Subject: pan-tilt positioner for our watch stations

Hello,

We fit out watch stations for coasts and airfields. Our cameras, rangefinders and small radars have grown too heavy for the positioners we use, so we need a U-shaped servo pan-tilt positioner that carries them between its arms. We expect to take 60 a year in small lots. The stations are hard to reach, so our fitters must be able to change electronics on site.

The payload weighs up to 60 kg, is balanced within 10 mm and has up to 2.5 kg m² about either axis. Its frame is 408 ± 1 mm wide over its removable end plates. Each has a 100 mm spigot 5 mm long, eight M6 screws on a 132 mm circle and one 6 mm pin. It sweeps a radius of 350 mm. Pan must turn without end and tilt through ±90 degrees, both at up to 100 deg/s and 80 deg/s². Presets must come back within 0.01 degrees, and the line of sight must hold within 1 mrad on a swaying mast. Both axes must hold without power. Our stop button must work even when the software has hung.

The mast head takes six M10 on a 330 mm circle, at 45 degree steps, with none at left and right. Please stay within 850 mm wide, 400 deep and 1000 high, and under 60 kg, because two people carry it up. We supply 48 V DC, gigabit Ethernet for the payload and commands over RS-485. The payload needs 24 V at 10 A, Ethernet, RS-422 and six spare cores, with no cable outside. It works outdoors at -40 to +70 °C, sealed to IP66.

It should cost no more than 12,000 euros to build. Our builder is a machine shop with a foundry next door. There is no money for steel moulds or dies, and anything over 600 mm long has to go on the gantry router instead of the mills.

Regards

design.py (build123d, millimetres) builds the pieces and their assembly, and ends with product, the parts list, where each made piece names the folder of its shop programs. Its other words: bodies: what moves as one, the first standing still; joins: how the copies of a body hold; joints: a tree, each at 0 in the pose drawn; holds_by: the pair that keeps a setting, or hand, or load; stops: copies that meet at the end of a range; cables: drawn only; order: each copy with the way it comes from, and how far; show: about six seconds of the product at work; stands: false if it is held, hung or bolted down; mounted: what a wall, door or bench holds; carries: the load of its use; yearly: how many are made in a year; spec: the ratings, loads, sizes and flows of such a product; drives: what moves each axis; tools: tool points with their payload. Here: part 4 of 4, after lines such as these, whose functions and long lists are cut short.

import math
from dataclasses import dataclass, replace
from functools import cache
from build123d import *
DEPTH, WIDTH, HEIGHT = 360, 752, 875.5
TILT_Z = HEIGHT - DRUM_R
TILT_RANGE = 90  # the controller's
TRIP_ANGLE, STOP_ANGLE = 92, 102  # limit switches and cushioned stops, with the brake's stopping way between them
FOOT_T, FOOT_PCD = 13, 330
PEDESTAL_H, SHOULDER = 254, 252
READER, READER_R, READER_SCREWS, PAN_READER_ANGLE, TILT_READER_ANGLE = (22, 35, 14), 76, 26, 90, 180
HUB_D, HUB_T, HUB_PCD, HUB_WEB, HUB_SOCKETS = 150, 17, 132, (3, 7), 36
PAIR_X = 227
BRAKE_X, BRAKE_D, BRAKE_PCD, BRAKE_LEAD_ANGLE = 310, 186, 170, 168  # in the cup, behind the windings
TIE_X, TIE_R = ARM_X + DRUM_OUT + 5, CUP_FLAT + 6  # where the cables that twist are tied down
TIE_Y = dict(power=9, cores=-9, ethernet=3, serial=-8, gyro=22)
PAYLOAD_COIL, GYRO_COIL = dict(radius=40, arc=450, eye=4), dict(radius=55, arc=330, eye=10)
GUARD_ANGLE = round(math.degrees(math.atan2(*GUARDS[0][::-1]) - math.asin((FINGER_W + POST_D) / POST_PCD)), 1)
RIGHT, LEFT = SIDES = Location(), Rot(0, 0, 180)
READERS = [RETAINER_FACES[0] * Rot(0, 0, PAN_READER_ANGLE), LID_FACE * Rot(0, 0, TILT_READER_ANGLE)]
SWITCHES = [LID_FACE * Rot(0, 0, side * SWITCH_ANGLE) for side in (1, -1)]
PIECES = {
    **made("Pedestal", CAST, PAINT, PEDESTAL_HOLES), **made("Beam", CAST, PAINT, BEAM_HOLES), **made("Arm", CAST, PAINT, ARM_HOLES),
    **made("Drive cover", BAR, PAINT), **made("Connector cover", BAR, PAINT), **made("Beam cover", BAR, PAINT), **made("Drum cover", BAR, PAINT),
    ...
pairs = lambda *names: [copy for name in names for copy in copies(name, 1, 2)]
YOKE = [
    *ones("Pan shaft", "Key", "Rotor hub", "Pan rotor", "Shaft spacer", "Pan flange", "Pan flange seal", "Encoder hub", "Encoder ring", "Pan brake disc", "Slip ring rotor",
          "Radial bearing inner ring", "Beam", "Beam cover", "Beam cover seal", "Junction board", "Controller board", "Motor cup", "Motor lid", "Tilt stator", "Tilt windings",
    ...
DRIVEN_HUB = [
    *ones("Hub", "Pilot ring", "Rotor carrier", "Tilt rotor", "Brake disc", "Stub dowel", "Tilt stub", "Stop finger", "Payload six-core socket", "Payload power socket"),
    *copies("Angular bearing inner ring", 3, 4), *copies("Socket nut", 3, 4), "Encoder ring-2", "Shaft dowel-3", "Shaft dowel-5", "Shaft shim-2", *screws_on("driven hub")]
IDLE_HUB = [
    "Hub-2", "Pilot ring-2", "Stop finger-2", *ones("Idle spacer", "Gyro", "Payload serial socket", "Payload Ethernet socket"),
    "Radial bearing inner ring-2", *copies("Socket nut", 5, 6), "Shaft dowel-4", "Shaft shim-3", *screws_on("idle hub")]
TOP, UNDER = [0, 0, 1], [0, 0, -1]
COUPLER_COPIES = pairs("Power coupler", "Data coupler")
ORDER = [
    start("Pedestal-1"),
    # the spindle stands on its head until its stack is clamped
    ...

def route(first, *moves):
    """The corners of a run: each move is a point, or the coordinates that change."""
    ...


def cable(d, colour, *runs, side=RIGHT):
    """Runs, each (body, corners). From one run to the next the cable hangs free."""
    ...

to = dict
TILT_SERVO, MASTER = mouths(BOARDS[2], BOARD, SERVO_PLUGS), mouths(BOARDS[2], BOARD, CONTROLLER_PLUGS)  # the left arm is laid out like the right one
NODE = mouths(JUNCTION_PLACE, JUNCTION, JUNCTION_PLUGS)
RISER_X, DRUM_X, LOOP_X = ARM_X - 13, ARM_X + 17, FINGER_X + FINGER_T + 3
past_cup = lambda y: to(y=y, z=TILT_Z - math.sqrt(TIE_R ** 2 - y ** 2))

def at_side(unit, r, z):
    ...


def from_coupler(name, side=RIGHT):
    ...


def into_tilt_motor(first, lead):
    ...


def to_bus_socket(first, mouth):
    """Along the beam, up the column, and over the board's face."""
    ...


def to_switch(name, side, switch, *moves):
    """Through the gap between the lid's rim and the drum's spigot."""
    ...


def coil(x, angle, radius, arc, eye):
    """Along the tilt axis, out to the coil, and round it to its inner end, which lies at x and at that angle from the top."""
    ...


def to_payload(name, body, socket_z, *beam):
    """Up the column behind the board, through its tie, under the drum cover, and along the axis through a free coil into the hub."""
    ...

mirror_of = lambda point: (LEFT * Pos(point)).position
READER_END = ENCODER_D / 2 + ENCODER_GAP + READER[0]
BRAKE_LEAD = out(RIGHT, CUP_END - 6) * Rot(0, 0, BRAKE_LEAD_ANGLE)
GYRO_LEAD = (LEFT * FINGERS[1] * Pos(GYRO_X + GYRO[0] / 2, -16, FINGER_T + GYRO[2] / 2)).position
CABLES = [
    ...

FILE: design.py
    cable(5, "black", *to_payload("power", "driven hub", -1, *from_coupler("power"))),
    cable(5, "grey", *to_payload("cores", "driven hub", 1, *from_coupler("cores"))),
    cable(5, "blue", *to_payload("ethernet", "idle hub", -1, *from_coupler("ethernet", LEFT)), side=LEFT),
    # from the junction board; the controller's lead has ten cores, for 24 V, CAN, RS-485 and RS-422
    cable(4, "violet", ("yoke", to_bus_socket(NODE["tilt"], TILT_SERVO["bus"]))),
    cable(4, "violet", ("yoke", to_bus_socket(mirror_of(NODE["controller"]), MASTER["bus"])), side=LEFT),
    cable(4, "white", *to_payload("serial", "idle hub", 1, mirror_of(NODE["payload"]), to(x=150)), side=LEFT),
    # right arm: motor, Hall sensors, brake, encoder, limit switches
    cable(6, "orange", ("yoke", into_tilt_motor(TILT_SERVO["motor"], 1))),
    cable(4, "grey", ("yoke", into_tilt_motor(TILT_SERVO["halls"], 0))),
    cable(4, "white", ("yoke", route(TILT_SERVO["brake"], to(z=TILT_Z - 175), (DRUM_X, -26, TILT_Z - 128), *[at_side(BRAKE_LEAD, r, 0) for r in (114, BRAKE_D / 2)]))),
    cable(4, "green", ("yoke", route(TILT_SERVO["encoder"], to(z=TILT_Z - 175), (DRUM_X, 0, TILT_Z - 140), past_cup(0), *[at_side(READERS[1], r, READER[2] / 2) for r in (TIE_R, READER_END)]))),
    cable(3, "black", ("yoke", to_switch("front", -1, SWITCHES[0], to(z=TILT_Z - 195)))),
    cable(3, "black", ("yoke", to_switch("back", 1, SWITCHES[1], to(y=50, z=TILT_Z - 200)))),
    # left arm: gyro
    cable(4, "yellow", ("yoke", route(MASTER["gyro"], to(z=TILT_Z - 175), to(x=DRUM_X, z=TILT_Z - 135), past_cup(TIE_Y["gyro"]), to(x=LOOP_X), to(z=TILT_Z - 50))),
          ("idle hub", route(*coil(GYRO_LEAD.X, 30, **GYRO_COIL), GYRO_LEAD + Vector(0, 0, 65), GYRO_LEAD)), side=LEFT),
]

product = {
    "name": "U-shaped servo pan-tilt positioner",
    "yearly": 60,
    "pieces": PIECES,
    "bodies": {"pedestal": ["Pedestal-1"], "yoke": YOKE, "driven hub": DRIVEN_HUB, "idle hub": IDLE_HUB},
    "joins": [
        ["Pan stator-1", "Motor seat-1", "glue"], ["Pan rotor-1", "Rotor hub-1", "glue"], ["Tilt stator-1", "Motor cup-1", "glue"], ["Tilt rotor-1", "Rotor carrier-1", "glue"],
        *[[f"Pilot ring-{k}", f"Hub-{k}", "press"] for k in (1, 2)],
        ["Pan lip seal-1", "Top ring-1", "press"], ["Hub lip seal-1", "Hub ring-1", "press"], ["Hub lip seal-2", "Idle ring-1", "press"],
        ["Radial bearing outer ring-1", "Top ring-1", "glue"], *[[f"Arm dowel-{k}", "Beam-1", "press"] for k in range(1, 5)],
        *[[f"Shaft dowel-{k}", shaft, "press"] for k, shaft in enumerate(("Pan shaft-1", "Pan shaft-1", "Hub-1", "Hub-2", "Tilt stub-1"), 1)],
        ["Stub dowel-1", "Tilt stub-1", "press"], ["Anchor bush-1", "Slip ring anchor-1", "press"], ["Anchor bush-1", "Post-5", "press"],
        *[join for k, name in enumerate(COUPLER_COPIES, 1) for join in ([f"Coupler clip-{k}", "Beam-1", "glue"], [name, f"Coupler clip-{k}", "tie"])],
        *[[f"Grommet-{k}", wall, "press"] for k, wall in enumerate(("Lower seat-1", "Lower seat-1", "Motor cup-1", "Motor cup-1"), 1)],
        *[[f"Tie mount-{k}", "Arm-1" if k < 3 else "Arm-2", "glue"] for k in range(1, 6)],
        ["Converter-1", "Power board-1", "solder"], ["Thermal pad-1", "Connector cover-1", "glue"]],
    "joints": [
        {"name": "pan", "type": "hinge", "on": "pedestal", "moves": "yoke", "at": [0, 0, PEDESTAL_H], "axis": [0, 0, 1]},
        # the range is that between the buffers; the controller keeps within 90
        {"name": "tilt", "type": "hinge", "on": "yoke", "moves": "driven hub", "at": [PAIR_X, 0, TILT_Z], "axis": [1, 0, 0], "range": [-STOP_ANGLE, STOP_ANGLE]},
        # no axis of its own but the other end of the tilt axis: the payload, pinned and bolted to both hubs and not drawn, takes it along;
        {"name": "idle", "type": "hinge", "on": "yoke", "moves": "idle hub", "at": [-PAIR_X, 0, TILT_Z], "axis": [1, 0, 0], "range": [-GUARD_ANGLE, GUARD_ANGLE], "holds_by": "load"}],
    "stops": [*[{"joint": "tilt", "at": side * STOP_ANGLE, "between": ["Stop finger-1", f"Stop buffer-{k}"]} for k, side in ((1, 1), (2, -1))],
              *[{"joint": "idle", "at": side * GUARD_ANGLE, "between": ["Stop finger-2", f"Post-{k}"]} for k, side in ((6, -1), (7, 1))]],
    "drives": [
        {"joint": "pan", "by": ["Pan stator-1", "Pan rotor-1"], "rated": 25, "peak": 60, "speed": 100, "brake": True},
        {"joint": "tilt", "by": ["Tilt stator-1", "Tilt rotor-1"], "rated": 20, "peak": 50, "speed": 100, "brake": True}],
    "tools": [{"on": "Hub-1", "at": [0, 0, TILT_Z], "payload_kg": 60}],  # the payload hangs on both hubs, balanced within 10 mm
    "carries": [{"on": pairs("Hub"), "newtons": 600}],
    "stands": False, "mounted": ["Pedestal-1"],
    "order": ORDER,
    "cables": CABLES,
    "show": [{"move": {"pan": pan, "tilt": tilt, "idle": tilt}, "seconds": seconds}
             for pan, tilt, seconds in ((60, 45, 0.8), (-40, -TILT_RANGE, 1.5), (140, TILT_RANGE, 2), (360, 0, 2.3))],
    "spec": {"size": [WIDTH, DEPTH, HEIGHT], "grams": 50000, "volts": 48, "ip": 66, "mates": [["Pedestal-1", f"PCD {FOOT_PCD}"], ["Hub-1", f"PCD {HUB_PCD}"]],
             "loads": [{"joint": "tilt", "newton_metres": 170}, {"on": "Handle-1", "newtons": 250, "way": TOP}]},  # the payload on a buffer, unbraked; half the weight on one handle
}
